Subject: Lunar ice prospector, a CubeSat of 12U section for a 16U bay

We sell maps of buried ice at the Moon's south pole to landing teams. We now want our own small orbiter to fly low in pairs, so we need two craft a year.

The front must face the Moon. It carries our gamma-ray and neutron detector (a can 82 mm across and 77 long, with a 92 mm flange, 1.2 kg), two small cameras with M12 lenses and a magnetometer. No more than 0.6 g/cm² may lie in front of the detector. Thermal neutrons, and those from the sides, must be kept out.

An orbit takes 118 minutes, up to 47 of them in shadow. We need 70 W with the Sun square on either end, 450 m/s of velocity change, and a quarter turn about any axis within a minute. The frame may cool to -20 °C, but the propellant must stay above 10 °C.

The dispenser is fixed. It guides four corner rails, 226.3 mm square overall, each with at least 8.5 mm of free width and R1 edges. The bay is 454 mm long with 10 mm free beside the rails. A door closes one end, and the launch provider can fit spacers to the pusher at the other. The fuelled limit is 24 kg. Launch gives 30 g in any direction, and nothing may resonate below 100 Hz. The craft may wait nine months uncharged, and three independent inhibits must keep it dead until release.

Whatever opens in orbit must be testable on the bench and reset with hand tools. Batteries and main boards must come out without opening the propellant system.

This is a premium product: a lost craft costs far more than a dear part. Our own small machine shop will build it. It mills, turns and welds, but two craft will not repay moulds or dies, and it has no battery cell welder.

## Design

**What the bay and the Sun leave me**

The Moon side is the front, so the engines and the star tracker go to the other end. Power shapes the craft most. Cells of 36 x 81 mm give 1.2 W each (2.4 V, 0.5 A), so 70 W takes at least 59 in the light. One side of the body holds 5 x 4 = 20, or 24 W, and none of them see a Sun that stands square on an end. I need panels that open flat around the aft end, with cells on both faces.

Two long folded wings would do it, but 10 mm beside the rails is too little. A single 5 mm leaf already stands 7.5 mm above the rails when stowed, and a second would stand at 12.5. Four equal single-leaf wings fit, one on each side. Each has 18 cells a face, so 72 x 1.2 = 86 W from either end. They are 208 mm wide, which leaves 9.15 mm of each rail free.

**A frame round a sphere**

I choose 4 kg of ADN propellant, with bought 220 s thrusters canted 12 degrees. With 14 kg as my dry budget that gives 220 x 9.81 x cos 12° x ln(18/14) = 530 m/s. At 1.24 kg/l it takes 3.2 litres. A sphere of 200 mm outside and 1.5 wall holds 4.0, leaving 0.8 for gas.

Plain blowdown loses. From 27 bar, 0.8 litre of gas would end at 27 x 0.8/4 = 5.4 bar, and thrust would fade. I fill the tank to only 7 bar and add a small gear pump whose bypass opens 20 bar over its inlet. While the tank falls to 7 x 0.8/4 = 1.4 bar, the line falls only from 27 to 21. The shell's membrane stress is 0.7 x 99/(2 x 1.5) = 23 MPa. Round the bosses, with 30 g on top, I estimate 135 MPa, half of the yield. It is titanium grade 2, spun in halves and welded.

A frame hollowed from one block would start from 48 kg of aluminium. I build it from four rails, three milled bulkheads and four laser-cut trusses, all 6061-T6. Only the rails touch the dispenser's guides; plates and trusses lie 0.5 mm below their faces.

Filled to the brim, the tank weighs about 6.3 kg, so 30 g makes 1,850 N. The fore boss is clamped to the middle bulkhead between phenolic bushes, which also keep warmth in. Their flanges carry 1,850/276 mm² = 6.7 MPa under the boss and 1,850/198 = 9.3 under the nut's washer. Four ribs, 7 wide and 14 deep with the web, stiffen the seat. The aft boss slides in a bronze ring, because a titanium tank and an aluminium frame change length differently. The ring floats 1.75 mm each way until the frame is closed, then it is clamped.

**Getting the wings open, once, for certain**

A motor in each hinge would need power and a driver for a single stroke. Springs need neither. Each wing has three bronze hinges with 3 mm pins. Each spring has twelve turns of 0.7 mm wire and gives about 14 mNm open and 35 stowed, so a wing has 42 to 105 mNm. I estimate friction at 3 mNm. The wing lands with (0.042 + 0.105)/2 x 1.57 = 0.12 J, and I size the stops for 6 Nm. Thrust presses the open wings onto those stops.

For launch, a loop of 0.8 mm UHMWPE braid ties each tip to a bronze holder. One heater would be a single point of failure, so the line bends 25 degrees over each of two ceramic rods, and either can melt it. A spring of 25.5 N/mm, shortened by 9.2 mm, pulls 235 N. After 90 degrees of bends at a friction of 0.1, 235/e^0.157 = 200 N reaches the wing. Four rubber snubbers under each wing stand up to 1 mm higher than the 3 mm gap to the body, so the line bows the wing over them and keeps it from rattling. I estimate that 30 g needs 120 N. If the line creeps by 3 mm, 135 N is left. The tension is set from outside with a key and a 0.3 mm feeler.

**Turning and steering**

The wings contribute 4 x 0.67 x (0.291² + (0.35² + 0.208²)/12) = 0.26 kg m² about the long axis and the body about 0.13. The other axes also come near 0.4. Three equal wheels each have a 50 mm brass flywheel with the motor's magnets bonded inside, and store 41 mNms at 6,000 rpm. That turns the craft at 0.1 rad/s. With 7 mNm of motor torque, a quarter turn takes 1.57/0.1 + 0.1/(0.007/0.4) = 21 s. There is no reducer to wear. At launch a rotor of 0.17 kg puts 50 N along the shaft on its locating 684 bearing, or about 57 N across it, because the rotor overhangs.

The four 100 mN thrusters stand at ±22 and ±60 mm from the axis. Their jets lean inward, so pairs of them have arms in all three axes and can unload the wheels.

**A clear view for the detector**

The can sits in a ribbed drum behind the nose plate, and its front reaches out through the plate. A polyethylene sleeve 21 mm thick slows neutrons from the sides, but it ends 24 mm short of the can's front. A second one is therefore screwed to the nose plate and closes round the 15 mm that stand out of it. It is 18.5 mm thick, and 12 where a pocket clears the nearer camera. Round the can, 0.2 mm of gadolinium stops thermal neutrons. The window's skin is 1.2 mm of aluminium. Together 0.12 x 2.7 + 0.02 x 7.9 = 0.48 g/cm² lies in front of the crystal.

**Shadow, waiting and wiring**

A cold orbit draws 2.5 A, or 3.4 A with the radio, so 47 minutes take at most 2.7 Ah. Two bought packs with welded tabs hold 3.2 Ah each, so one alone can carry a shadow, though its own charger could not refill it within the same orbit. Two chargers of 1.5 A can put back 3.5 Ah in the 71 sunlit minutes, if the array leaves them enough.

Three separation switches and a safety pin each hold off one of four transistors in series. The thruster valves close without power. Trunk cables run behind the rails from keyed junctions to the boards, and each wing's lead passes close to its hinge line.

**Making two a year**

Nearly all metal parts are cut from stock. Bulkheads, wing plates and holders are milled; the tank's bosses, their ring and the spring cups are turned; trusses, shelf and tank vanes are laser-cut. Nose plate and deck get their flat outer face first, and then lie on it. Hinges are bronze because they run on steel pins in vacuum. Cells, valves, pump, thrusters, sensors, radio and motor parts are bought.

The tank is welded and proof-tested first. It goes onto the middle bulkhead, followed by the equipment shelf and the finished nose. The finished deck slides over the free boss, then rails, wings and trusses close the frame. The boss ring is tightened last, from outside. With a wing open, a board slides out sideways on its rails and the pack behind it follows. No propellant joint is touched.

**Check against the request**

- Rails: met, at 226.3 mm square with 9.15 mm free and R1 edges. Stowed hinges stand 9.0 mm high, and the wings reach the same at 30 g by estimate, so only 1 mm is left. A dispenser with less side room will not take this craft.
- Length: met, but only with spacers. Feet to door posts is 8 + 350 + 28 = 386 mm, so the pusher needs four pillars of 68 that clear the cameras.
- Mass: met, about 18 kg fuelled of the 24 allowed.
- Power: not shown. The cells give 86 W as rated, but what heat, diodes and converter leave of it must be worked out against the 70 W. Shadow: met for a full pair of packs, 2.7 of 6.4 Ah. With the nose on the Moon the Sun mostly strikes the wings aslant, so the recharge in each orbit must still be summed before release. Velocity change: met, 530 m/s. Quarter turn: met, about 21 s. There is no spare wheel; whether to add a fourth is a question to the buyer, still open.
- Front: met, with detector, both M12 cameras and magnetometer on the nose plate. Matter before the detector: met over the 76 mm crystal, 0.48 g/cm². Missed over the can's rim, where the window's slope is up to 2.65 mm thick and makes it 0.87; that slope must be thinned. Neutrons from the sides: missed over 24 - 15 = 9 of the can's 77 mm, where its flange lies on the nose plate and no polyethylene stands round it. The plate's seat must be redrawn to make room for some. How well side and thermal neutrons are kept out is to be tested.
- 30 g and 100 Hz: to be tested. I estimate 137 Hz for the full tank and 140 Hz for a stowed wing. The bushes need watching in that test.
- Propellant above 10 °C: to be tested. I estimate a loss of 5.3 W, and the heater gives 10 x (11.1/12)² = 8.6 W. Until release the inhibits keep it off, so the launch provider must say how warm the bay stays.
- Nine months' wait: to be tested. The electronics' 80 µA takes 0.53 Ah, or 8%, and the cells' own self-discharge comes on top. Inhibits: met, with three left once the pin is pulled.
- Bench test and reset: met, but each test uses up a line, a new one must be spliced in, the toggle potted and the tension screw locked again, and the wing's weight must be supported because the springs cannot lift it on Earth. The tension spring is stressed for a few dozen strokes, not for long cycling.
- Access to packs and boards: met. Two a year without moulds or dies: met, but for one mandrel on which the tank halves are spun. Laser cutting and the tank's electron-beam seam are beyond the shop's own machines and must be bought in. No cell welder: met, the packs come welded. Cost: not costed.

Three risks remain. Each wing's two heaters share one transistor, which stays a single point of failure until the computer board gets a second one for each wing. The tank has no relief valve, since one would vent propellant into the dispenser. The filling rig therefore carries one that opens just above the 7 bar of the fill. Before release, a spare tank must be burst to show the margin over the hottest state it can meet once filled. The thrusters' heat on the deck still has to be proved in thermal vacuum.

design.py (build123d, millimetres) builds the pieces and their assembly, and ends with product, the parts list, where each made piece names the folder of its shop programs. Its other words: bodies: what moves as one, the first standing still; joins: how the copies of a body hold; joints: a tree, each at 0 in the pose drawn; stops: copies that meet at the end of a range; springs: their two ends; cables: drawn only; order: each copy with the way it comes from, and how far; show: about six seconds of the product at work; stands: false if it is held, hung or bolted down; bends: pressed aside as the other moves; yearly: how many are made in a year; spec: the ratings, loads, sizes and flows of such a product; drives: what moves each axis; balances: it walks, flies, swims or balances. Part 1 of 4:

FILE: design.py
"""Lunar prospector: a CubeSat of 12U section with an open frame, a spherical tank and four solar wings.

X runs along the body, with the deck's outer face at 0 and the nose toward -X.
On each of the four sides, u runs across the side and r points out of it.
"""

import math
from dataclasses import dataclass
from functools import cache

from build123d import *


# ---------------------------------------------------------------- frame
# With the nose's instruments the craft is longer than a 12U bay. The dispenser is a rail type with a 16U bay of 454 and 10 of room
# beside the rails. Its door bears on the four door posts. Its pusher carries a length adapter: four pillars 68 high and 22 square,
# which bear on the feet and their plungers and leave the nose's instruments free
SECTION = 226.3
HALF = SECTION / 2
LENGTH = 350
RAIL = 10  # CubeSat rail: 8.5 wide or more, edges R1
RAIL_EDGE = 1
SET_BACK, HEAD_SUNK = 0.5, 0.3  # only the rails run in the dispenser: plates, trusses, feet and screw heads lie under their faces
SKIN = HALF - SET_BACK
RAIL_IN = HALF - RAIL
RAIL_AT = HALF - RAIL / 2
RELIEF_D, RELIEF_AT = 4.5, RAIL_IN + 1.5  # lets the rail's edge into its notch
FIT, LEAD_IN = 0.1, 0.3
EDGE_BREAK, CORNER_BREAK = 0.3, 0.4  # where a hand or a lead meets them, edges are chamfered and upright corners rounded
WEB = 3
POCKET_R = 6.5

NOSE_X = -LENGTH
NOSE_RIM, NOSE_RIM_IN = 12, HALF - 8
NOSE_POST, NOSE_POST_IN = 25, HALF - 22
SEAM_D, SEAM_DEPTH = 2, 0.7  # a seam sets each corner post off from the rim
NOSE_BORE, NOSE_RING = 86, 6  # pilots for collar and drum
LEAD_HOLE = 6.5  # a plug passes its bush
FOOT_T = 8
FOOT_SCREWS = [(RAIL_AT, RAIL_AT), (96, RAIL_AT)]
FOOT_SEAT = (6, 3.2)
PLUNGER_AT, PLUNGER_L, PLUNGER_OUT = 97, 20, 2  # three separation switches and a kick-off plunger

MID_X = -222
MID_WEB, MID_FLANGE, MID_T = 4, 8, 19
MID_RIB_W, MID_RIB_T, MID_RIB_AT, MID_SEAT = 7, 14, (33, 43.5), 9  # four ribs round the tank's seat
MID_PAD_W, MID_PAD_H, MID_PAD_T = 52, 8, 8  # pads for the handling fixture
RIM_IN = 101
TRUNK_AT, TRUNK_HOLE = 94, 8

DECK_RIM, DECK_LUG, DECK_LUG_W = 14, 30, 12
DECK_RIB_W, DECK_RIB_T, DECK_RIB_FROM = 5, 7, 24
WING_LEAD_AT = (30, 97)
DOOR_POST_AT, DOOR_POST_D, DOOR_POST_L, DOOR_POST_SEAT = (50, 106.5), 12, 28, (7.5, 20)  # 3 higher than the nozzles
DECK_SUN_AT, NOSE_SUN_AT, DECK_ANTENNA_AT = (55, -85), (84, -26), (-72, 22)
DECK_SOCKET_AT, SAFETY_AT = (-18, 86), (16, 86)  # in reach at the dispenser's open door
SAFETY_L, SAFETY_PULL = 14, 30
STUD, STUD_PITCH, STUD_L = 8, 0.75, 10  # of sun sensors, antennas and the safety switch

RAIL_SCREWS_U = [-329, MID_X + MID_FLANGE / 2, -10]  # stations of the screws that point along -u
RAIL_SCREWS_R = [-337, -5]  # and of those that point along -r

TRUSS_T, TRUSS_GAP = 4, 0.3
TRUSS_R = SKIN - TRUSS_T
TRUSS_OPENING = (MID_X + MID_T, -56, -92, 97)  # x from, x to, u from, u to
HUB_D, HUB_HOLE, HUB_SHOULDER = 74, 36, 34
SPOKES = [((-200, 103), (-128, 27), 13), ((-205, -95), (-135, -20), 13), ((-88, 26), (-48, 102), 12), ((-85, 3), (-50, 3), 22), ((-82, -20), (-82, -97), 10)]
TRUSS_BOSS = [(-204, -21), (-198, -15), (-198, 15), (-204, 21)]
WINDOW_R = 3.5
PANEL, PANEL_DEPTH = [(-52, -94), (0, -94), (0, 94), (-19, 94), (-52, 54)], 1  # the sunk panel beside the deck
TRUSS_FORE_X, TRUSS_FORE_U = -208.5, 80
LUG_X, LUG_U = -24, (50, -75)
PAD_X = -78
SUN_AT, ANTENNA_AT, SOCKET_AT, LACING_AT = (-26, 16), (-26, -28), (-23, -53), (-40, 96)
SOCKET_PITCH, SOCKET_FLANGE, SOCKET_HOLE = 14, 1.2, 9
LACING_D, LACING_L = 10, 7
JUNCTION, JUNCTION_PITCH, JUNCTION_SHELL = (32, 15, 7), (6.5, 7), (4.5, 2)
JUNCTION_HOLES = [(2 * s * JUNCTION_PITCH[0], JUNCTION_PITCH[1] / 2) for s in (1, -1)]
DECK_JUNCTION_AT, NOSE_JUNCTION_AT = (-6, 101), (72, 96.5)

SHELF_X, SHELF, SHELF_T = -266, 166, 5
POST_D = 6
POST_L = MID_X - SHELF_X - SHELF_T
POSTS = [(sy * y, sz * z) for y, z in ((77, 77), (45, 61)) for sy in (1, -1) for sz in (1, -1)]
CARD_RAIL = 8
BOARD = (76, 90, 1.6)
BOARD_Y, BOARD_Z = 42, -10
BOARD_HOLES = [(sy * (BOARD[0] - CARD_RAIL) / 2, sz * (BOARD[1] - CARD_RAIL) / 2) for sy in (1, -1) for sz in (1, -1)]
BOARD_X = SHELF_X + SHELF_T + CARD_RAIL
BOARD_SCREWS = [(side * (BOARD_Y + y), BOARD_Z + z) for side in (-1, 1) for y, z in BOARD_HOLES]
CARD_SCREWS = [(y, BOARD_Z + z) for y in (0, -BOARD_Y - BOARD_HOLES[0][0], BOARD_Y + BOARD_HOLES[0][0]) for _, z in BOARD_HOLES[:2]]
CARD_STOP_W, CARD_PIN_AT, CARD_PIN_L, CARD_PIN_OUT = 6, 25, 10, 3.5

CELL_D, CELL_L, CELL_PITCH = 18.4, 65, 20  # 18650 cell
CELL_UP, CELL_FROM = 12, 13
SADDLE, SADDLE_NECK = (80, 22, 12), 9
SADDLE_BOND, SADDLE_SCREW, SADDLE_Y = 0.2, (36, 6), (28, 63)
PACK_Y = sum(SADDLE_Y) / 2
PACK_BLOCK, PACK_BLOCK_AT, PACK_BLOCK_SCREW = (SADDLE_Y[1] - SADDLE_Y[0] - SADDLE[2], 16, 10), 40, 6
GUARD, GUARD_AT, PACK_FOIL = (50, 7, 2), 5, (20, 50, 0.3)  # protection module and heater
TAB = (28, 8, 0.2)

# ---------------------------------------------------------------- wings
HINGE_X, HINGE_OUT = -1, 3.5
HINGE_R = SKIN + HINGE_OUT
HINGE_U = (-82, 0, 82)
SPAN = 932
WING_W, WING_T = 208, 5  # stowed, it leaves 9 of each rail free and stands 7.5 above them, its leaves 9
WING_ROOT, WING_TIP = -1.5, SPAN / 2 - HINGE_R  # from the hinge line
WING_IN = -0.5  # the face that is stowed inward, from the hinge line
WING_OUT = WING_IN + WING_T
WING_WEB = 1.5  # the outer face is pocketed for a second set of cells
LANE_ROWS, LANE_DEPTH, LINK_W = (0, 2), 1.3, 7  # the middle lane is the wing's spine: its cells and their links lie just under its face
WING_NOTCH, WING_CORNER = (25, 8.5), 3.2
STOW = 90
SOLAR = (36, 81, 0.4)
SOLAR_PITCH, SOLAR_CROP, SOLAR_ROWS = (37, 83), 5, 4
STRING_U = 61.5
STRING_L = (SOLAR_ROWS - 1) * SOLAR_PITCH[1] + SOLAR[1]
STRING_FROM = (11, 15)  # inner face, outer face
SOLAR_ROOM = 1.2
LANE_CELLS = [SOLAR[1] / 2 + row * SOLAR_PITCH[1] for row in LANE_ROWS]  # from the strings' start
CLEAT_AT = (150, 323)
CLEAT, CLEAT_RIDGE, CLEAT_BAR, CLEAT_PITCH = (48, 26, 1.5), (10, 24), 5, 36
CLEAT_H = HINGE_OUT + WING_IN
# The snubbers stand higher than the cleats, so the line bows the stowed wing over them: its first mode is 140 Hz. The bow is 1 at
# rest and 1.5 at 30 g, which leaves 1 to the dispenser's wall, and the wing stays seated at 30 g with 120 N in the line.
SNUBBER_D, SNUBBER_U = 8, 98.5
MID_SNUBBER, TIP_SNUBBER = (STRING_FROM[0] + STRING_L / 2, 4), (345, 3.2)  # place, height
LINE_AT, LINE_HOLE, TOGGLE_L, TOGGLE_SLOT = 316, 5.5, 10, (28, 3.2)
TERMINAL, TERMINAL_AT, STRING_LEAD_HOLE = (14, 7, 2.5), 5, 4

PIN_D, PIN_L = 3, 24
KNUCKLE_R = 3
EAR_FROM = 9
KNUCKLE_X = (5.5, EAR_FROM - 0.4)  # end float, for a wing 100 K hotter than the deck
FOOT_Y = (-15, -4.5)  # the bracket's foot on the deck
BRACKET_SCREW, BRACKET_TOP = (6.2, -11), 5
LEAF_IN, LEAF_T, LEAF_BAR, LEAF_SCREW = KNUCKLE_R, 3, (38, 8), (15.5, 8)
LEAF_Y = (LEAF_SCREW[1] - LEAF_BAR[1] / 2, LEAF_SCREW[1] + LEAF_BAR[1] / 2)
TAIL_W, TAIL_L = 8, 9  # the tail is the stop
HINGE_CORNER = 1.6
WIRE, COIL_R, COIL_PITCH, COILS, PRELOAD = 0.7, 2.2, 0.75, 12, 60  # 14 to 35 mNm a spring
LEG = (9, 7)
SPRING_FROM = math.degrees(math.asin((HINGE_OUT - WIRE / 2) / math.hypot(COIL_R, LEG[0])) - math.atan2(COIL_R, LEG[0]))
SPRING_TO = math.degrees(math.acos((LEAF_IN - WIRE / 2) / math.hypot(COIL_R, LEG[1])) + math.atan2(COIL_R, LEG[1]))
SPRING_WRAP = 360 * COILS + SPRING_TO - SPRING_FROM

# The hold-down line comes in through the holder's bell mouth and leaves along the tensioner's axis. The two burn heaters are the
# inside of that corner: it turns by BURN_WRAP on each, wherever the anchor stands, and presses on each with 90 N or more as set.
CORD = 0.8
HOLDER_X = NOSE_X + WEB
HOLDER_W, HOLDER_T, HOLDER_FOOT, HOLDER_NOSE = 18, 6, 14, 5
HOLDER_LINE = HINGE_X - LINE_AT - HOLDER_X
HOLDER_SCREW = (5, 3.5)  # across, deep
HOLDER_SLOT = (16.5, 7.6, 2.6)  # for the anchor: length, width, corner
FAIRLEAD_BORE, FAIRLEAD_R = 3, 2
RELEASE_BOARD, RELEASE_NOTCH = (18, 34, 1), (10, HOLDER_SLOT[1])
RELEASE_HOLES = [(-2.5, 6.5), (-2.5, -6.5)]
BURN_AT, BURN_HEATER, BURN_LEAD = (3, 7), (2.5, 6), 4.2  # from the board's middle; its lead ends, from its own
BURN_X, BURN_WRAP = 19.5, 25  # the first heater, from the holder's foot; the slope of the board's ramp
TENSION_DEPTH = 12.5
TENSION_R = SKIN - TENSION_DEPTH
ANCHOR_D, ANCHOR_L, ANCHOR_GRIP = 7, 23, 18.5  # its shank, and how far the screw may enter
ANCHOR_COLLAR, ANCHOR_TONGUE, ANCHOR_EYE = (12, HOLDER_SLOT[1] - 4 * FIT, 1.5), (3, 7), (2, 4.2)  # diameter, flats, height; flats, height; diameter, height
TENSION_WIRE, TENSION_D, TENSION_COILS, TENSION_FREE, TENSION_L = 2, 12, 5.5, 27.2, 21.5  # 25 N/mm
TENSION_SEAT = (12.5, 0.5)
# The screw is set until the feeler just passes under the cup: 235 N, of which friction leaves 200 at the wing, and still 135 if the
# line lengthens by 3. The screw suits any line that then holds the anchor 3 to 8 off the nose plate.
TENSION_TRAVEL, FEELER = 3.8, 0.3
CUP_D, CUP_FLOOR = 14.5, 1.2
CUP_L = TENSION_L - TENSION_SEAT[1] - TENSION_TRAVEL + CUP_FLOOR

# ---------------------------------------------------------------- tank and feed
TANK_X, TANK_R, TANK_WALL = -111, 100, 1.5  # 4 litres at 7 bar
TANK_FLAT, TANK_HOLE = 30, 20  # flat pole for the boss
TANK_DEPTH = math.sqrt((TANK_R - TANK_WALL) ** 2 - TANK_FLAT**2)
BAND_W, BAND_T = 8, 0.3  # at 15 C, in shade and with the frame at -20 C, the tank loses 5.3 W; the band gives 8.6 at 11.1 V
THERMISTOR, PROBE_LATITUDE = (8, 4, 1), 15  # the tank's lies clear of the band
BOSS_AT = TANK_X - MID_X - MID_SEAT  # its shoulder, from the tank's centre
BOSS_D, BOSS_RIM, BOSS_SHOULDER = 56, 2, 36  # a wide, tapered flange keeps the shell to 135 MPa at 7 bar and 30 g
BOSS_PILOT, BOSS_THREAD, BOSS_STUD, BOSS_SPIGOT, BOSS_SOCKET = 14, 12, 18, 3, 6
BOSS_PITCH, BOSS_RELIEF = 1, (10.5, 2)
BOSS_BUSH, BUSH_FLANGE, BUSH_RECESS = 18, (26, 2), (28, 40)  # the recesses, fore and aft, clear the washer and the shoulder
BOSS_FLANGE = BOSS_AT - TANK_DEPTH - TANK_WALL
BOSS_RING, BOSS_RING_SCREW_R, BOSS_FLOAT, RING_WASHER = (42, 4), 16, 1.75, (4.3, 12, 3)
PICKUP_D, PICKUP_WALL, PICKUP_L, PICKUP_INLET = 8, 1, 194.5, (3, 7)  # its inlets, from the aft end
VANE_T, VANE_W, VANE_TAPER, VANE_GAP, VANE_END = 1.2, 22, 4, 1.5, 3
VANE_R = TANK_R - TANK_WALL - VANE_GAP
TIE_RING = (68, 82)  # radii
TANK_WASHER = (13, 24, 2.5)
PAD_D, PAD_GAP = 12, 0.6
PAD_L = TRUSS_R - math.sqrt((TANK_R + PAD_GAP + PAD_D / 2) ** 2 - (PAD_X - TANK_X) ** 2) + PAD_D / 2
TUBE, TUBE_WALL, TUBE_BEND, TUBE_SOCKET = 3, 0.5, 6, 5
TRACE_D, TRACE_FROM, MANIFOLD_FOIL = 4, 5.5, (46, 22, 0.3)  # heater tape on the lines, and how far from their ends
PORT, PASSAGE, FITTING_L = 5, 3, 8
MANIFOLD, MANIFOLD_Y, LINE_Z = (56, 36, 20), -52, 84
MANIFOLD_SCREWS = [(12.5, -5.5), (-12.5, -5.5)]
MANIFOLD_OUTLET, MANIFOLD_GAUGE, GAUGE_L = -11, 4, 12
PUMP_X, LATCH_X, TANK_GAUGE_X, PORT_PITCH = -42, -34, -13, 8  # from the manifold's aft face
FLANGE, FLANGE_SCREWS = (28, 19, 3), [(11, 7), (-11, -7)]
PUMP_D, PUMP_L = 21, 28
# The thrusters stand on the deck. Their jets lean toward each other, so that cant and offset add up: pairs of them
# have arms of 59 in pitch, 50 in yaw and 12 in roll
THRUSTER_Y, THRUSTER_Z, THRUSTER_CANT, THRUSTER_SCREW, THRUSTER_FLANGE = 22, 60, 12, 9, 2.5
THRUSTERS = [(-THRUSTER_Y, THRUSTER_Z), (THRUSTER_Y, THRUSTER_Z), (THRUSTER_Y, -THRUSTER_Z), (-THRUSTER_Y, -THRUSTER_Z)]
PREHEAT_AT, PREHEAT_HOLE = (35, 50), 3.5  # for the leads of the catalyst heaters
PREHEAT_HOLES = [(math.copysign(PREHEAT_AT[0], y), math.copysign(PREHEAT_AT[1], z)) for y, z in THRUSTERS]
VALVE, VALVE_PORT, VALVE_UP, VALVE_SEAT = (16, 24, 13), 12, 7, 6.5
LINE_X, LOOP_Y = -WEB - VALVE_UP, 41
FEED_X, TURN_X = -248, -342
LONG_LINE_AT, LONG_LINE_HOLE = (-LOOP_Y, 97), 6
UNION_X, UNION_L = -42, 16
VALVE_BOARD, VALVE_BOARD_AT, VALVE_BOARD_BOSS = (40, 88, 1.6), (73, 18), (7, 8)
VALVE_BOARD_HOLES = [(sy * 11, sz * 38) for sy in (1, -1) for sz in (1, -1)]
VALVE_BOARD_SCREWS = [(VALVE_BOARD_AT[0] + y, VALVE_BOARD_AT[1] + z) for y, z in VALVE_BOARD_HOLES]

# ---------------------------------------------------------------- instruments
DRUM_D, DRUM_ROOT, DRUM_BORE, DRUM_L = 154, 134, 126, 74
RIBS, RIB_W, RIB_FILLET = 24, 8, 4.2
DRUM_SCREW_R = (DRUM_D - RIB_W) / 2
DRUM_X = NOSE_X + WEB
LID_X = DRUM_X + DRUM_L
LID_T, LID_PILOT, LID_BOSS = 3, 3, (7, 4)
DETECTOR_BOARD, DETECTOR_PITCH = (56, 56, 1.6), 44
DETECTOR_LEAD_AT, DETECTOR_LEAD_HOLE = (12, 37), 9
CRYSTAL_D, CRYSTAL_L, CRYSTAL_NOSE, CRYSTAL_FLANGE = 82, 77, 21, (92, 3)
SHIELD_T = 0.2
CRYSTAL_ROOM, CRYSTAL_SEAT = CRYSTAL_D + 2 * SHIELD_T + 0.4, CRYSTAL_FLANGE[1] + 2 * SHIELD_T
CRYSTAL_LEAD_AT = (-10, -35)
CUSHION, CUSHION_ROOM = (115, 5), 4  # O-ring, squeezed 20%: it takes up the moderator's swelling
MODERATOR_L = DRUM_L - LID_PILOT - CUSHION_ROOM - (NOSE_RING - WEB) - CRYSTAL_SEAT
COLLAR_D, COLLAR_L, COLLAR_SCREW_R, SPIGOT_L = 100, 13, 46.5, 2
SHIM_D, SHIM_T = COLLAR_D, 1
FRONT_D, FRONT_BORE, FRONT_L = 138, COLLAR_D + 1, CRYSTAL_NOSE - NOSE_RING  # leaves the drum's screws free and ends level with the can
FRONT_SCREW_R, FRONT_GAP = 56.5, 1  # the gap is to the nearer camera
WINDOW_RIM, WINDOW_RISE, WINDOW_D, WINDOW_SKIN = 3, 3, (86, 80), 1.2
CAMERA, CAMERA_SCREW, CAMERA_BORE = (30, 32, 27), 11.5, (16, 20)
CAMERAS = [(-72, 92), (-76, -33)]  # two imagers
LENS, LENS_PITCH = 12, 0.5  # S-mount
TRACKER_AT = (-72, -22)  # on the deck, the star tracker looks away from the Moon
TRACKER, TRACKER_L, TRACKER_BORE = (30, 30, 20), 38, 16  # its case, its length over the lens, and the bore for the barrel
TRACKER_APERTURE, TRACKER_THREAD = 8, 5
TRACKER_BARREL = TRACKER_L - TRACKER[2]
BAFFLE_D, BAFFLE_L, BAFFLE_FLANGE, BAFFLE_SCREW_R, BAFFLE_FLOOR = 20, 27, (40, 3), 17, 17
BAFFLE_STOP, BAFFLE_STEPS, BAFFLE_SEAT, BAFFLE_LEAD_IN = 10, (12, 14), (TRACKER_BORE, TRACKER_BARREL - WEB + 0.5), 1
MAGNETOMETER, MAGNETOMETER_AT, MAGNETOMETER_SCREW = (12, 30, 7), (-97, 40), 12
SENSE_HEAD, SENSE_NECK = (12, 9, 6), (8, 2, 4)  # the magnetometer's sensing head stands apart from its electronics

# ---------------------------------------------------------------- reaction wheels
WHEEL, WHEEL_BASE_T, WHEEL_CORNER = 56, 7, 6
WHEEL_LYING, WHEEL_STANDING = 72.4, (66, 100.5)
WHEEL_FOOT_SCREW, WHEEL_EDGE_SCREW, WHEEL_COVER_SCREW = 20, 14, 23
BEARING = (4, 9, 4)  # 684
BEARING_AT, BEARING_SEAT, JOURNAL = (4, 16), 9.02, 3.994  # F6 and g4: all four rings slide on by hand
BEARING_GAP = BEARING_AT[1] - BEARING_AT[0] - BEARING[2]
WAVE_WASHER, WAVE_ROOM = (7, 8.8, 0.8), 0.6  # free and fitted height: 8 N of preload
HUB_TOP = BEARING_AT[1] + BEARING[2]
STATOR, STATOR_AT = (12, 26, 5), 13.5
MAGNETS = (27, 33, 7)
FLYWHEEL_D, FLYWHEEL_FROM, FLYWHEEL_WEB, FLYWHEEL_TOP = 50, 12.5, 22, 26  # 41 mNms at 6000 rpm
FLYWHEEL_STEP, TRIM_HOLES = 29, (21, 8)  # radius, count
WHEEL_BOARD, WHEEL_BOARD_AT, WHEEL_BOARD_SCREW = (16, 50, 1), 8, 20
COVER_D, COVER_BORE, COVER_H, COVER_ROOF, COVER_FLANGE = 55, 52, 22, 1.5, 3
COVER_DOOR = (12, 6)
SHAFT_COLLAR = 5.5
SHAFT_END = BEARING_AT[0] + 0.3  # short of the lower ring's face, so that the screw clamps the stack even when both rings are 0.04 narrow
SHAFT_WASHER = (2.2, 5.5, 1)
RADIO = (54, 54, 26)

# ---------------------------------------------------------------- sockets on the boards: edge, place along it
EDGES = {"top": (0, 1), "bottom": (0, -1), "left": (-1, 0), "right": (1, 0)}
POWER_SOCKETS = {"top": ("top", 14), "near": ("top", -20), "bottom": ("left", -26), "far": ("bottom", -19), "link": ("bottom", 19), "pack 1": ("left", -6), "pack 2": ("left", 18), "heater": ("bottom", 3)}
COMPUTER_SOCKETS = {"top": ("right", 20), "near": ("top", 20), "bottom": ("bottom", 20), "far": ("right", -20), "link": ("bottom", -19), "detector": ("top", -14)}
DETECTOR_SOCKETS = {"computer": ("top", -DETECTOR_LEAD_AT[0]), "crystal": ("bottom", 10)}
VALVE_SOCKETS = [("right", along) for along in (27, 14, -14, -27)]
VALVE_SUPPLY = ("top", 0)
RELEASE_SOCKET, WHEEL_SOCKET = ("bottom", -4.5), ("top", 0)
WINDING_PADS = (10.5, 3)  # radius, count

# ---------------------------------------------------------------- holes
PITCH = {2: 0.4, 2.5: 0.45, 3: 0.5, 4: 0.7, 5: 0.8, 6: 1}
CLEARANCE = {2: 2.4, 2.5: 2.9, 3: 3.4, 4: 4.5}
SINK = {3: 6.72, 4: 8.96}  # ISO 10642
UP, DOWN = (0, 0, 1), (0, 0, -1)
LOW = (Align.CENTER, Align.CENTER, Align.MIN)
HIGH = (Align.CENTER, Align.CENTER, Align.MAX)


@dataclass(frozen=True)
class Holes:
    """Equal holes. places: (mouth, direction) of each; d and depth are the drill's, or the reamer's."""

    places: list
    d: float
    depth: float
    blind: bool = False
    tap: float = 0
    pitch: float = 0
    thread: float = 0
    sink: float = 0
    seat: tuple = ()
    ream: bool = False


def on_face(z, along, points):
    return [((x, y, z), along) for x, y in points]


def ring_of(radius, count, start=0):
    return [(radius * math.cos(a), radius * math.sin(a)) for a in (math.radians(start + 360 * k / count) for k in range(count))]


def fourfold(places):
    """The places on one side of a bulkhead, turned onto all four."""
    return [(tuple(Vector(at).rotate(Axis.Z, 90 * k)), tuple(Vector(way).rotate(Axis.Z, 90 * k))) for k in range(4) for at, way in places]


def clearance(places, m, depth, **more):
    return Holes(places, CLEARANCE[m], depth, **more)


def countersunk(places, m, depth, below=0):
    return clearance(places, m, depth, sink=round(SINK[m] + 2 * below, 2))


def tapped_through(places, m, depth, pitch=None):
    pitch = pitch or PITCH[m]
    return Holes(places, m - pitch, depth, tap=m, pitch=pitch, thread=depth)


def tapped_blind(places, m, grip, depth=None):
    """The thread runs two pitches past the screw's tip, and the drill two more."""
    return Holes(places, m - PITCH[m], depth or grip + 4 * PITCH[m], True, m, PITCH[m], grip + 2 * PITCH[m])


def drill(*sets):
    """Cuts sets of holes into the part that is being built."""
    for holes in sets:
        r = holes.d / 2
        with Locations(*[Plane(origin=at, z_dir=way) for at, way in holes.places]):
            Cylinder(r, holes.depth, align=LOW, mode=Mode.SUBTRACT)
            if holes.blind:
                with Locations((0, 0, holes.depth)):
                    Cone(r, 0, r / math.tan(math.radians(59)), align=LOW, mode=Mode.SUBTRACT)
            if holes.tap:
                Cylinder(holes.tap / 2, holes.thread, align=LOW, mode=Mode.SUBTRACT)
            if holes.sink:
                Cone(holes.sink / 2, r, holes.sink / 2 - r, align=LOW, mode=Mode.SUBTRACT)
            if holes.seat:
                Cylinder(holes.seat[0] / 2, holes.seat[1], align=LOW, mode=Mode.SUBTRACT)


def rail_threads(face_x, x_from, x_to):
    """Threads in the corner notches of the bulkhead that lies between two stations."""
    across = [((RAIL_IN, RAIL_AT, x - face_x), (-1, 0, 0)) for x in RAIL_SCREWS_U if x_from < x < x_to]
    inward = [((RAIL_AT, RAIL_IN, x - face_x), (0, -1, 0)) for x in RAIL_SCREWS_R if x_from < x < x_to]
    return tapped_blind(fourfold(across + inward), 3, 6 + HEAD_SUNK)


def notch_reliefs(z, along, depth):
    return Holes(fourfold(on_face(z, along, [(RELIEF_AT, RELIEF_AT)])), RELIEF_D, depth)


def notched_square(half):
    """A bulkhead's outline, with a notch for each rail."""
    with BuildSketch() as outline:
        Rectangle(2 * half, 2 * half)
        with GridLocations(2 * RAIL_AT, 2 * RAIL_AT, 2, 2):
            Rectangle(RAIL, RAIL, mode=Mode.SUBTRACT)
    return outline.sketch


def turned(outline):
    """The half section of a turned piece, from its corners (radius, z)."""
    with BuildSketch(Plane.XZ) as section:
        Polygon(*outline, align=None)
    return section.sketch


def tube_outline(bore, outside, length, edge):
    """A plain sleeve's corners, with all four edges chamfered."""
    a, b = bore / 2, outside / 2
    return [(a + edge, 0), (b - edge, 0), (b, edge), (b, length - edge), (b - edge, length), (a + edge, length), (a, length - edge), (a, edge)]


# ================================================================ frame
RAIL_HOLES = [
    countersunk([((RAIL / 2, 0, x - NOSE_X), (-1, 0, 0)) for x in RAIL_SCREWS_U] + [((0, RAIL / 2, x - NOSE_X), (0, -1, 0)) for x in RAIL_SCREWS_R], 3, RAIL, HEAD_SUNK),
    tapped_blind(on_face(0, UP, [(0, 0)]), 3, 5.2),
]


def make_rail():
    """Milled all round to +-0.02, as the notches are: with the anodising, the section is 226.27 to 226.39."""
    with BuildPart() as rail:
        with BuildSketch():
            RectangleRounded(RAIL, RAIL, RAIL_EDGE)
        extrude(amount=LENGTH)
        drill(*RAIL_HOLES)
    return rail.part


CAMERA_SCREWS = [(y + s * CAMERA_SCREW, z) for y, z in CAMERAS for s in (1, -1)]
MAGNETOMETER_SCREWS = [(MAGNETOMETER_AT[0], MAGNETOMETER_AT[1] + s * MAGNETOMETER_SCREW) for s in (1, -1)]
DRUM_SCREWS = ring_of(DRUM_SCREW_R, 6)
COLLAR_SCREWS = ring_of(COLLAR_SCREW_R, 6, 30)
FRONT_SCREWS = ring_of(FRONT_SCREW_R, 4, 45)
HOLDER_SCREWS = [(s * HOLDER_SCREW[0], SKIN - HOLDER_SCREW[1]) for s in (1, -1)]


def junction_screws(at):
    return [(at[0] + u, at[1] + r) for u, r in JUNCTION_HOLES]


NOSE_HOLES = [
    notch_reliefs(NOSE_POST, DOWN, NOSE_POST),
    Holes(fourfold(on_face(NOSE_POST, DOWN, [(PLUNGER_AT, PLUNGER_AT)])), 6.5, NOSE_POST),
    Holes(on_face(WEB, DOWN, [*CAMERAS, MAGNETOMETER_AT]), LEAD_HOLE, WEB),
    clearance(fourfold(on_face(WEB, DOWN, HOLDER_SCREWS)), 2.5, WEB),
    countersunk(on_face(WEB, DOWN, CAMERA_SCREWS), 3, WEB),
    tapped_through(on_face(NOSE_RING, DOWN, COLLAR_SCREWS + FRONT_SCREWS), 2.5, NOSE_RING),
    tapped_through(on_face(WEB, DOWN, MAGNETOMETER_SCREWS), 2, WEB),
    countersunk(on_face(0, UP, DRUM_SCREWS), 3, WEB),
    Holes(fourfold(on_face(0, UP, [(s * (NOSE_POST_IN - SEAM_D), SKIN - SEAM_DEPTH + SEAM_D / 2) for s in (1, -1)])), SEAM_D, NOSE_RIM),
    Holes(fourfold(on_face(0, UP, [(0, TENSION_R)])), ANCHOR_D + 2 * FIT, WEB, seat=TENSION_SEAT),
    tapped_through(fourfold(on_face(0, UP, junction_screws(NOSE_JUNCTION_AT))), 2.5, WEB),
    tapped_through(on_face(0, UP, [NOSE_SUN_AT]), STUD, WEB, STUD_PITCH),
    tapped_blind(fourfold(on_face(0, UP, FOOT_SCREWS[1:])), 3, 5.2),
    rail_threads(NOSE_X, NOSE_X, NOSE_X + NOSE_POST),
]


def make_nose_plate():
    post = HALF - NOSE_POST_IN
    with BuildPart() as plate:
        extrude(notched_square(SKIN), NOSE_RIM)
        with BuildSketch(Plane.XY.offset(WEB)) as pocket:
            Rectangle(2 * NOSE_RIM_IN, 2 * NOSE_RIM_IN)
            with GridLocations(2 * HALF - post, 2 * HALF - post, 2, 2):
                Rectangle(post, post, mode=Mode.SUBTRACT)
            fillet(pocket.vertices().filter_by(lambda v: max(abs(v.X), abs(v.Y)) > RAIL_IN), POCKET_R)
            with PolarLocations(HALF, 4):
                Rectangle(2 * RAIL, HOLDER_W + 2 * FIT)  # seats of the release holders
        extrude(amount=NOSE_RIM, mode=Mode.SUBTRACT)
        with BuildSketch():  # corner posts for the rail screws
            with GridLocations(2 * HALF - post, 2 * HALF - post, 2, 2):
                Rectangle(post, post)
            add(notched_square(SKIN), mode=Mode.INTERSECT)
        extrude(amount=NOSE_POST)
        Cylinder((DRUM_BORE - FIT) / 2, NOSE_RING, align=LOW)
        Cylinder(NOSE_BORE / 2, NOSE_RING, align=LOW, mode=Mode.SUBTRACT)
        drill(*NOSE_HOLES)
    return plate.part


FOOT_W, FOOT_MIDDLE = SKIN - NOSE_POST_IN, (SKIN + NOSE_POST_IN) / 2
FOOT_HOLES = [
    clearance(on_face(-FOOT_T, UP, [(u - FOOT_MIDDLE, r - FOOT_MIDDLE) for u, r in FOOT_SCREWS]), 3, FOOT_T, seat=FOOT_SEAT),
    tapped_through(on_face(-FOOT_T, UP, [(PLUNGER_AT - FOOT_MIDDLE,) * 2]), 6, FOOT_T),
]


def make_foot():
    with BuildPart() as foot:
        with BuildSketch():
            RectangleRounded(FOOT_W, FOOT_W, RAIL_EDGE)
        extrude(amount=-FOOT_T)
        drill(*FOOT_HOLES)
    return foot.part


BLOCK_SCREWS = [(side * PACK_Y + s * PACK_BLOCK_SCREW, sz * MID_RIB_AT[1]) for side in (-1, 1) for sz in (1, -1) for s in (1, -1)]
MID_HOLES = [
    notch_reliefs(MID_T, DOWN, MID_T),
    Holes(on_face(MID_SEAT - BUSH_FLANGE[1], DOWN, [(0, 0)]), BOSS_BUSH, MID_SEAT - 2 * BUSH_FLANGE[1], ream=True),
    Holes(fourfold(on_face(MID_WEB, DOWN, [(TRUNK_AT, TRUNK_AT)])), TRUNK_HOLE, MID_WEB),
    Holes(on_face(MID_WEB, DOWN, [LONG_LINE_AT]), LONG_LINE_HOLE, MID_WEB),
    clearance(on_face(MID_WEB, DOWN, POSTS), 3, MID_WEB),
    tapped_blind(on_face(0, UP, BLOCK_SCREWS), 3, 6),
    tapped_through(fourfold([((0, TRUSS_R, TRUSS_FORE_X - MID_X), (0, -1, 0))]), 4, TRUSS_R - RIM_IN),
    tapped_through(fourfold([((s * TRUSS_FORE_U, TRUSS_R, TRUSS_FORE_X - MID_X), (0, -1, 0)) for s in (1, -1)]), 3, TRUSS_R - RIM_IN),
    rail_threads(MID_X, MID_X, MID_X + MID_T),
]


def make_bulkhead():
    with BuildPart() as pad:
        with BuildSketch(Plane.XZ):
            Polygon((-MID_PAD_W / 2, 0), (MID_PAD_H - MID_PAD_W / 2, -MID_PAD_H), (MID_PAD_W / 2 - MID_PAD_H, -MID_PAD_H), (MID_PAD_W / 2, 0), align=None)
        extrude(amount=MID_PAD_T)
    with BuildPart() as plate:
        extrude(notched_square(SKIN), MID_FLANGE)
        extrude(notched_square(TRUSS_R), MID_T)  # the trusses lie on this step
        with BuildSketch(Plane.XY.offset(MID_RIB_T)):
            RectangleRounded(2 * RIM_IN, 2 * RIM_IN, POCKET_R)
        extrude(amount=MID_T, mode=Mode.SUBTRACT)
        with BuildSketch(Plane.XY.offset(MID_WEB)) as bays:
            Rectangle(2 * RIM_IN, 2 * RIM_IN)
            with GridLocations(2 * MID_RIB_AT[0], 0, 2, 1):
                Rectangle(MID_RIB_W, SECTION, mode=Mode.SUBTRACT)
            with GridLocations(0, 2 * MID_RIB_AT[1], 1, 2):
                Rectangle(SECTION, MID_RIB_W, mode=Mode.SUBTRACT)
            fillet(bays.vertices(), POCKET_R)
        extrude(amount=MID_T, mode=Mode.SUBTRACT)
        Box(2 * MID_RIB_AT[0], 2 * MID_RIB_AT[1], MID_SEAT, align=LOW)
        Cylinder(BUSH_RECESS[0] / 2, BUSH_FLANGE[1], align=LOW, mode=Mode.SUBTRACT)
        with Locations((0, 0, MID_SEAT)):
            Cylinder(BUSH_RECESS[1] / 2, BUSH_FLANGE[1], align=HIGH, mode=Mode.SUBTRACT)
        with PolarLocations(SKIN, 4, 90):
            add(pad.part, rotation=(0, 0, -90))
        drill(*MID_HOLES)
    return plate.part


def quarter(k, u, r):
    """A place on side k, in a bulkhead's coordinates."""
    return tuple(Vector(u, r).rotate(Axis.Z, 90 * k))[:2]


STANDING_SIDES, LYING_SIDE, RADIO_SIDE = (3, 0), 2, 1
DECK_SCREWS = [quarter(k, WHEEL_LYING, WHEEL_LYING + s * WHEEL_FOOT_SCREW) for k in (LYING_SIDE, RADIO_SIDE) for s in (1, -1)]
DECK_SCREWS += [quarter(k, WHEEL_STANDING[0] + s * WHEEL_EDGE_SCREW, WHEEL_STANDING[1] - WHEEL_BASE_T / 2) for k in STANDING_SIDES for s in (1, -1)]
THRUSTER_SCREWS = [(y, z + s * THRUSTER_SCREW) for y, z in THRUSTERS for s in (1, -1)]
RING_SCREWS = ring_of(BOSS_RING_SCREW_R, 4, 45)
BAFFLE_SCREWS = ring_of(BAFFLE_SCREW_R, 4, 45)
TRACKER_SCREWS = [(TRACKER_AT[0] + y, TRACKER_AT[1] + z) for y, z in BAFFLE_SCREWS]
DECK_SOCKET_SCREWS = [(DECK_SOCKET_AT[0], DECK_SOCKET_AT[1] + s * SOCKET_PITCH / 2) for s in (1, -1)]
DECK_HOLES = [
    notch_reliefs(-DECK_RIM, UP, DECK_RIM),
    Holes(on_face(0, DOWN, [(0, 0)]), BOSS_PILOT + 2 * BOSS_FLOAT, WEB),
    Holes(on_face(0, DOWN, RING_SCREWS), 4 + 2 * BOSS_FLOAT, WEB),
    Holes(fourfold(on_face(0, DOWN, [WING_LEAD_AT])), LEAD_HOLE, WEB),
    Holes(on_face(0, DOWN, [TRACKER_AT]), TRACKER_BORE, WEB),
    Holes(on_face(0, DOWN, [DECK_SOCKET_AT]), SOCKET_HOLE, WEB),
    tapped_through(on_face(0, DOWN, DECK_SOCKET_SCREWS), 2, WEB),
    clearance(on_face(0, DOWN, TRACKER_SCREWS), 2.5, WEB),
    tapped_through(on_face(0, DOWN, [DECK_SUN_AT, DECK_ANTENNA_AT, SAFETY_AT]), STUD, WEB, STUD_PITCH),
    tapped_blind(fourfold(on_face(0, DOWN, [DOOR_POST_AT])), 4, 8),
    tapped_blind(fourfold(on_face(-DECK_RIM, UP, junction_screws(DECK_JUNCTION_AT))), 2.5, 5),
    clearance(on_face(-WEB, UP, DECK_SCREWS), 3, WEB),
    Holes(on_face(-WEB, UP, THRUSTERS), VALVE_SEAT, WEB),
    Holes(on_face(-WEB, UP, PREHEAT_HOLES), PREHEAT_HOLE, WEB),
    clearance(on_face(-WEB, UP, THRUSTER_SCREWS), 2.5, WEB),
    tapped_through(on_face(0, DOWN, VALVE_BOARD_SCREWS), 2.5, VALVE_BOARD_BOSS[1]),
    tapped_blind(fourfold(on_face(0, DOWN, [(u + s * BRACKET_SCREW[0], HINGE_R + BRACKET_SCREW[1]) for u in HINGE_U for s in (1, -1)])), 2.5, 4),
    tapped_through(fourfold([((u, TRUSS_R, LUG_X), (0, -1, 0)) for u in LUG_U]), 4, TRUSS_R - RIM_IN),
    rail_threads(0, -DECK_RIM, 0),
]


def make_deck():
    with BuildPart() as deck:
        extrude(notched_square(SKIN), -DECK_RIM)
        with BuildSketch(Plane.XY.offset(-DECK_RIB_T)):
            RectangleRounded(2 * RIM_IN, 2 * RIM_IN, POCKET_R)
        extrude(amount=-DECK_RIM, mode=Mode.SUBTRACT)
        with BuildSketch(Plane.XY.offset(-WEB)) as bays:
            Rectangle(2 * RIM_IN, 2 * RIM_IN)
            with PolarLocations((HALF + DECK_RIB_FROM) / 2, 4):
                SlotOverall(HALF - DECK_RIB_FROM, DECK_RIB_W, mode=Mode.SUBTRACT)
            fillet(bays.vertices().filter_by(lambda v: max(abs(v.X), abs(v.Y)) > RIM_IN - 1), POCKET_R)
        extrude(amount=-DECK_RIM, mode=Mode.SUBTRACT)
        with BuildSketch():  # lugs for the trusses
            with PolarLocations(0, 4):
                with Locations(*[(u, (TRUSS_R + RIM_IN) / 2) for u in LUG_U]):
                    Rectangle(DECK_LUG_W, TRUSS_R - RIM_IN)
        extrude(amount=-DECK_LUG)
        with Locations(*VALVE_BOARD_SCREWS):
            Cylinder(VALVE_BOARD_BOSS[0] / 2, VALVE_BOARD_BOSS[1], align=HIGH)
        drill(*DECK_HOLES)
    return deck.part


DOOR_POST_OUTLINE = [(0, 0), (DOOR_POST_D / 2 - 0.3, 0), (DOOR_POST_D / 2, 0.3), (DOOR_POST_D / 2, DOOR_POST_L - 0.3), (DOOR_POST_D / 2 - 0.3, DOOR_POST_L), (0, DOOR_POST_L)]
DOOR_POST_HOLES = [clearance(on_face(DOOR_POST_L, DOWN, [(0, 0)]), 4, DOOR_POST_L, seat=DOOR_POST_SEAT)]


def make_door_post():
    """Takes the dispenser's door. It stands over a lug, so that a truss carries its load on to the bulkhead"""
    with BuildPart() as post:
        revolve(turned(DOOR_POST_OUTLINE), Axis.Z)
        drill(*DOOR_POST_HOLES)
    return post.part


LUG_SCREWS = [(LUG_X, u) for u in LUG_U]
TRUSS_SCREWS = [(TRUSS_FORE_X, s * TRUSS_FORE_U) for s in (1, -1)]
SOCKET_SCREWS = [(SOCKET_AT[0], SOCKET_AT[1] + s * SOCKET_PITCH / 2) for s in (1, -1)]
PANEL_T = TRUSS_T - PANEL_DEPTH
TRUSS_HOLES = [
    countersunk(on_face(0, DOWN, [(TRUSS_FORE_X, 0), (PAD_X, 0)]), 4, TRUSS_T),
    countersunk(on_face(0, DOWN, [*TRUSS_SCREWS, LACING_AT]), 3, TRUSS_T),
    countersunk(on_face(-PANEL_DEPTH, DOWN, LUG_SCREWS), 4, PANEL_T),
    tapped_through(on_face(-PANEL_DEPTH, DOWN, [SUN_AT, ANTENNA_AT]), STUD, PANEL_T, STUD_PITCH),
    tapped_through(on_face(-PANEL_DEPTH, DOWN, SOCKET_SCREWS), 2, PANEL_T),
    Holes(on_face(-PANEL_DEPTH, DOWN, [SOCKET_AT]), SOCKET_HOLE, PANEL_T),
]


def truss_outline():
    x0, x1, u0, u1 = TRUSS_OPENING
    start, end = MID_X + MID_FLANGE + TRUSS_GAP, -DECK_RIM - TRUSS_GAP
    with BuildSketch() as windows:
        Polygon((x0, u0), (x1, u0), (x1, u1), (x0, u1), align=None)
        Polygon(*TRUSS_BOSS, align=None, mode=Mode.SUBTRACT)
        with Locations((TANK_X, 0)):
            Circle(HUB_D / 2, mode=Mode.SUBTRACT)
        with Locations((TANK_X + HUB_SHOULDER / 2, 0)):
            RectangleRounded(HUB_SHOULDER, HUB_D - 2, 4, mode=Mode.SUBTRACT)
        for *ends, width in SPOKES:
            SlotArc(Edge.make_line(*ends), width, mode=Mode.SUBTRACT)
    with BuildSketch() as outline:
        with Locations(((start + end) / 2, 0)):
            RectangleRounded(end - start, 2 * (RAIL_IN - TRUSS_GAP), 1)
        for window in windows.faces():
            corners_rounded = window.outer_wire().offset_2d(-WINDOW_R).offset_2d(WINDOW_R)
            add(Face(corners_rounded), mode=Mode.SUBTRACT)
        with Locations((TANK_X, 0)):
            Circle(HUB_HOLE / 2, mode=Mode.SUBTRACT)
    return outline.sketch


def make_truss():
    with BuildPart() as truss:
        extrude(truss_outline(), TRUSS_T, dir=DOWN)
        with BuildSketch() as panel:
            Polygon(*PANEL, align=None)
            fillet(panel.vertices(), POCKET_R)
        extrude(amount=-PANEL_DEPTH, mode=Mode.SUBTRACT)
        drill(*TRUSS_HOLES)
    return truss.part


SHELF_SCREWS = [(MANIFOLD_Y + y, LINE_Z + z) for y, z in MANIFOLD_SCREWS]
SHELF_HOLES = [clearance(on_face(SHELF_T, DOWN, POSTS + SHELF_SCREWS), 3, SHELF_T), clearance(on_face(SHELF_T, DOWN, CARD_SCREWS), 2.5, SHELF_T)]


def shelf_outline():
    with BuildSketch() as outline:
        RectangleRounded(SHELF, SHELF, 3)
        with Locations((MANIFOLD_Y, LINE_Z)):
            Circle(6, mode=Mode.SUBTRACT)  # round the manifold's inlet
        with Locations((DETECTOR_LEAD_AT[0] + 3, DETECTOR_LEAD_AT[1] + 3)):
            Circle(6, mode=Mode.SUBTRACT)  # for the detector's lead
    return outline.sketch


def make_shelf():
    with BuildPart() as shelf:
        extrude(shelf_outline(), SHELF_T)
        drill(*SHELF_HOLES)
    return shelf.part


POST_OUTLINE = [(0, 0), (POST_D / 2 - 0.3, 0), (POST_D / 2, 0.3), (POST_D / 2, POST_L - 0.3), (POST_D / 2 - 0.3, POST_L), (0, POST_L)]
POST_HOLES = [tapped_blind(on_face(0, UP, [(0, 0)]), 3, 6), tapped_blind(on_face(POST_L, DOWN, [(0, 0)]), 3, 6)]


def make_post():
    with BuildPart() as post:
        revolve(turned(POST_OUTLINE), Axis.Z)
        drill(*POST_HOLES)
    return post.part

def card_holes(width, pin_hole):
    return [
        tapped_through(on_face(CARD_RAIL / 2, DOWN, [(0, z) for _, z in BOARD_HOLES[:2]]), 2.5, CARD_RAIL),
        Holes([((width / 2, s * CARD_PIN_AT, 0), (-1, 0, 0)) for s in (1, -1)], pin_hole, width, ream=pin_hole < PIN_D),
    ]


CARD_RAIL_HOLES, CARD_STOP_HOLES = card_holes(CARD_RAIL, PIN_D - 0.02), card_holes(CARD_STOP_W, PIN_D + FIT)


def make_card_rail():
    """A board and its two rails slide in from the side. Two pins hold the inner rail, two screws the outer one."""
    with BuildPart() as bar:
        Box(CARD_RAIL, BOARD[1], CARD_RAIL)
        drill(*CARD_RAIL_HOLES)
    return bar.part


def make_card_stop():
    """Takes the pins of both cards"""
    with BuildPart() as bar:
        Box(CARD_STOP_W, BOARD[1], CARD_RAIL)
        drill(*CARD_STOP_HOLES)
    return bar.part


SADDLE_HOLES = [
    clearance(on_face(SADDLE[2] / 2, DOWN, [(s * SADDLE_SCREW[0], SADDLE_SCREW[1]) for s in (1, -1)]), 3, SADDLE[2]),
    tapped_through(on_face(SADDLE[2] / 2, DOWN, [(s * SADDLE_SCREW[0], -SADDLE_SCREW[1]) for s in (1, -1)]), 3, SADDLE[2]),
]


def make_cell_saddle():
    """Two are bonded round each battery, the inner one turned over. Two screws from the craft's side draw them against the pack
    blocks. With its card pulled, a pack lifts off the blocks and comes out sideways; the feed system stays shut."""
    with BuildPart() as saddle:
        with BuildSketch():
            RectangleRounded(SADDLE[0], SADDLE[1], 1)
            with GridLocations(CELL_PITCH, 0, 3, 1):
                Circle(CELL_D / 2 + SADDLE_BOND, mode=Mode.SUBTRACT)
            Rectangle(2 * CELL_PITCH, SADDLE_NECK, mode=Mode.SUBTRACT)  # lets the tabs pass
        extrude(amount=SADDLE[2] / 2, both=True)
        drill(*SADDLE_HOLES)
    return saddle.part


PACK_BLOCK_HOLES = [
    clearance(on_face(PACK_BLOCK[2], DOWN, [(s * PACK_BLOCK_SCREW, MID_RIB_AT[1] - PACK_BLOCK_AT) for s in (1, -1)]), 3, PACK_BLOCK[2]),
    clearance([((PACK_BLOCK[0] / 2, SADDLE_SCREW[0] - PACK_BLOCK_AT, CELL_UP - SADDLE_SCREW[1]), (-1, 0, 0))], 3, PACK_BLOCK[0]),
]


def make_pack_block():
    """Holds a pack clear of the bulkhead, so that its heater can keep it warm"""
    with BuildPart() as block:
        Box(*PACK_BLOCK, align=LOW)
        drill(*PACK_BLOCK_HOLES)
    return block.part


# ================================================================ wings
# Wing, bracket, leaf and spring share one origin on the hinge line: x along it, y outward, z aft.
LEAF_SCREWS = [(u + s * LEAF_SCREW[0], LEAF_SCREW[1]) for u in HINGE_U for s in (1, -1)]
CLEAT_SCREWS = [(s * CLEAT_PITCH / 2, y) for y in CLEAT_AT for s in (1, -1)]
STRING_LEAD_HOLES = [(s * 52, TERMINAL_AT) for s in (1, -1)]
WING_HOLES = [
    clearance(on_face(WING_OUT, DOWN, LEAF_SCREWS), 2.5, WING_T),
    tapped_through(on_face(WING_OUT, DOWN, CLEAT_SCREWS), 2.5, WING_T),
    Holes(on_face(WING_OUT, DOWN, [(0, LINE_AT)]), LINE_HOLE, WING_T),
    Holes(on_face(WING_OUT, DOWN, STRING_LEAD_HOLES), STRING_LEAD_HOLE, WING_T),
]


def make_wing_plate():
    with BuildPart() as wing:
        with BuildSketch(Plane.XY.offset(WING_IN)):
            with Locations((0, (WING_ROOT + WING_TIP) / 2)):
                RectangleRounded(WING_W, WING_TIP - WING_ROOT, 2)
            with Locations(*[(u, 0) for u in HINGE_U]):
                RectangleRounded(WING_NOTCH[0], 2 * WING_NOTCH[1], WING_CORNER, mode=Mode.SUBTRACT)
        extrude(amount=WING_T)
        with BuildSketch(Plane.XY.offset(WING_IN + WING_WEB)):
            with Locations(*[(s * STRING_U, STRING_FROM[1] + STRING_L / 2) for s in (1, -1)]):
                RectangleRounded(SOLAR_PITCH[0] + SOLAR[0] + 2 * SOLAR_ROOM, STRING_L + 2 * SOLAR_ROOM, POCKET_R)
        extrude(amount=WING_T, mode=Mode.SUBTRACT)
        with BuildSketch(Plane.XY.offset(WING_OUT - LANE_DEPTH)):
            with Locations(*[(0, STRING_FROM[1] + along) for along in LANE_CELLS]):
                RectangleRounded(SOLAR[0] + 2 * SOLAR_ROOM, SOLAR[1] + 2 * SOLAR_ROOM, WING_CORNER)
                Rectangle(STRING_U, LINK_W)
        extrude(amount=WING_T, mode=Mode.SUBTRACT)
        with BuildSketch(Plane.XY.offset(LEAF_IN)):  # the rebates' outboard walls put the three leaves in line
            with Locations(*[(u, 0) for u in HINGE_U]):
                RectangleRounded(LEAF_BAR[0] + 4 * FIT, 2 * LEAF_Y[1], WING_CORNER)
            with Locations((WING_LEAD_AT[0], 0)):
                RectangleRounded(TERMINAL[0] + 4, 4 * TERMINAL_AT, WING_CORNER)
        extrude(amount=WING_T, mode=Mode.SUBTRACT)
        with BuildSketch(Plane.XY.offset(WING_OUT)):  # the toggle slides along it, through the line's bight
            with Locations((0, LINE_AT)):
                SlotOverall(*TOGGLE_SLOT)
        extrude(amount=-PIN_D, mode=Mode.SUBTRACT)
        drill(*WING_HOLES)
    return wing.part


def solar_outline():
    """A triple-junction cell with two cropped corners, on its +x side."""
    w, h = SOLAR[0] / 2, SOLAR[1] / 2
    return [(-w, -h), (w - SOLAR_CROP, -h), (w, SOLAR_CROP - h), (w, h - SOLAR_CROP), (w - SOLAR_CROP, h), (-w, h)]


def make_solar_cell():
    with BuildPart() as cell:
        with BuildSketch():
            Polygon(*solar_outline(), align=None)
        extrude(amount=SOLAR[2])
    return cell.part


def make_cell_string():
    with BuildPart() as string:
        with BuildSketch():
            with GridLocations(0, SOLAR_PITCH[1], 1, SOLAR_ROWS):
                with PolarLocations(SOLAR_PITCH[0] / 2, 2):
                    Polygon(*solar_outline(), align=None)
        extrude(amount=SOLAR[2])
        with BuildSketch():  # welded interconnects
            with GridLocations(SOLAR_PITCH[0], SOLAR_PITCH[1], 2, SOLAR_ROWS - 1):
                Rectangle(4, 6)
            with Locations((0, STRING_L / 2 - 10)):
                Rectangle(6, 4)
        extrude(amount=SOLAR[2] / 2)
    return string.part


CLEAT_HOLES = [
    clearance(on_face(CLEAT[2], DOWN, [(s * CLEAT_PITCH / 2, 0) for s in (1, -1)]), 2.5, CLEAT[2]),
    Holes(on_face(CLEAT_H, DOWN, [(0, LINE_AT - CLEAT_AT[1])]), LINE_HOLE, CLEAT_H),
]


def make_cleat():
    """The outer one is the stowed wing's seat, and the hold-down line passes through it. The inner one is a stop over the truss."""
    with BuildPart() as cleat:
        with BuildSketch():
            RectangleRounded(CLEAT[0], CLEAT[1], 2)
            with Locations(*[(s * CLEAT[1] / 2, -CLEAT[1] / 2) for s in (1, -1)]):
                Circle(6, mode=Mode.SUBTRACT)
        extrude(amount=CLEAT[2])
        with BuildSketch() as ridge:
            RectangleRounded(*CLEAT_RIDGE, 3)
            with Locations((0, (CLEAT[1] - CLEAT_BAR) / 2)):
                RectangleRounded(CLEAT[0], CLEAT_BAR, 2)
            fillet(ridge.vertices().filter_by(lambda v: abs(v.X) < CLEAT_RIDGE[0]).group_by(Axis.Y)[-1], 2.6)
        extrude(amount=CLEAT_H)
        drill(*CLEAT_HOLES)
    return cleat.part


BRACKET_HOLES = [
    clearance(on_face(-HINGE_X, UP, [(s * BRACKET_SCREW[0], BRACKET_SCREW[1]) for s in (1, -1)]), 2.5, KNUCKLE_R + HINGE_X),
    Holes([((PIN_L / 2, 0, 0), (-1, 0, 0))], PIN_D - 0.02, PIN_L, ream=True),  # the pin is pressed in
]


def make_hinge_bracket():
    """The heels of its ears bear on the deck's edge, which puts a wing's three pins in line."""
    with BuildPart() as bracket:
        with BuildSketch(Plane.XY.offset(-HINGE_X)):
            with Locations((0, FOOT_Y[0] / 2)):
                Rectangle(PIN_L, -FOOT_Y[0])
            RectangleRounded(2 * EAR_FROM, -2 * FOOT_Y[1], HINGE_CORNER, mode=Mode.SUBTRACT)
        extrude(amount=KNUCKLE_R + HINGE_X)
        with BuildSketch(Plane.YZ.offset(EAR_FROM), Plane.YZ.offset(-PIN_L / 2)):
            Circle(KNUCKLE_R)
            Rectangle(HINGE_OUT, 2 * KNUCKLE_R, align=(Align.MAX, Align.CENTER))
        extrude(amount=PIN_L / 2 - EAR_FROM)
        with Locations(*[(s * (PIN_L / 2 + EAR_FROM) / 2, FOOT_Y[0] / 2, KNUCKLE_R) for s in (1, -1)]):
            Box(PIN_L / 2 - EAR_FROM, -FOOT_Y[0], BRACKET_TOP - KNUCKLE_R, align=LOW)  # ribs carry the blow on the stop
        drill(*BRACKET_HOLES)
    return bracket.part


LEAF_HOLES = [
    tapped_through(on_face(LEAF_IN, UP, [(s * LEAF_SCREW[0], LEAF_SCREW[1]) for s in (1, -1)]), 2.5, LEAF_T),
    Holes([((KNUCKLE_X[1], 0, 0), (-1, 0, 0))], PIN_D + 2 * FIT, 2 * KNUCKLE_X[1]),  # runs on MoS2; heels and rebates leave the pins 0.1 out of line at most
]


def make_hinge_leaf():
    with BuildPart() as leaf:
        with BuildSketch(Plane.XY.offset(LEAF_IN)) as plate:
            with Locations((0, LEAF_SCREW[1])):
                Rectangle(*LEAF_BAR)
            with Locations((0, -KNUCKLE_R)):
                Rectangle(2 * KNUCKLE_X[1], KNUCKLE_R + LEAF_Y[0], align=(Align.CENTER, Align.MIN))
            Rectangle(TAIL_W, TAIL_L, align=(Align.CENTER, Align.MAX))
            inside = [(KNUCKLE_X[1], LEAF_Y[0]), (TAIL_W / 2, -KNUCKLE_R)]
            fillet(plate.vertices().filter_by(lambda v: any(math.dist((abs(v.X), v.Y), p) < 0.01 for p in inside)), HINGE_CORNER)
            fillet(plate.vertices().filter_by(lambda v: abs(v.X) > LEAF_SCREW[0]), WING_CORNER)
        extrude(amount=LEAF_T)
        with BuildSketch(Plane.YZ.offset(KNUCKLE_X[0]), Plane.YZ.offset(-KNUCKLE_X[1])):
            Circle(KNUCKLE_R)
            Rectangle(2 * KNUCKLE_R, LEAF_IN, align=(Align.CENTER, Align.MIN))
        extrude(amount=KNUCKLE_X[1] - KNUCKLE_X[0])
        drill(*LEAF_HOLES)
    return leaf.part


def spring_leg(angle, x, length):
    """Where a leg leaves the coil, and its tip."""
    a = math.radians(angle)
    root = Vector(x, -COIL_R * math.cos(a), COIL_R * math.sin(a))
    return root, root + Vector(0, math.sin(a), math.cos(a)) * length


COIL_L = COIL_PITCH * SPRING_WRAP / 360
DECK_LEG, LEAF_LEG = spring_leg(SPRING_FROM, COIL_L / 2, -LEG[0]), spring_leg(SPRING_TO, -COIL_L / 2, LEG[1])


def make_hinge_spring():
    """One leg presses on the deck's edge, the other on the leaf. Stowing winds it tighter."""
    with BuildPart() as spring:
        with BuildSketch(Plane.YZ):
            Circle(COIL_R + WIRE / 2)
            Circle(COIL_R - WIRE / 2, mode=Mode.SUBTRACT)
        extrude(amount=(COIL_L + WIRE + 0.1) / 2, both=True)
        for root, tip in (DECK_LEG, LEAF_LEG):
            with Locations(Plane(origin=tip, z_dir=root - tip)):
                Cylinder(WIRE / 2 - 0.005, (root - tip).length, align=LOW)
    return spring.part


RAMP = Pos(BURN_X, 0, (BURN_HEATER[0] + CORD) / 2 - TENSION_DEPTH) * Rot(180, BURN_WRAP, 0) * Pos(-BURN_AT[0], 0, -RELEASE_BOARD[2] - BURN_HEATER[0] / 2)  # the board's place on the holder
RAMP_FROM, RAMP_TO = (RAMP.position.X - (depth + RAMP.position.Z) / math.tan(math.radians(BURN_WRAP)) for depth in (HOLDER_FOOT, HOLDER_T))
HOLDER_HOLES = [
    Holes(on_face(0, DOWN, [(HOLDER_LINE, 0)]), FAIRLEAD_BORE, HOLDER_T, sink=5),
    tapped_blind([(tuple((RAMP * Pos(at)).position), tuple(-Plane(RAMP).z_dir)) for at in RELEASE_HOLES], 2, 4),
    tapped_blind([((0, u, r - SKIN), (1, 0, 0)) for u, r in HOLDER_SCREWS], 2.5, 5),
]
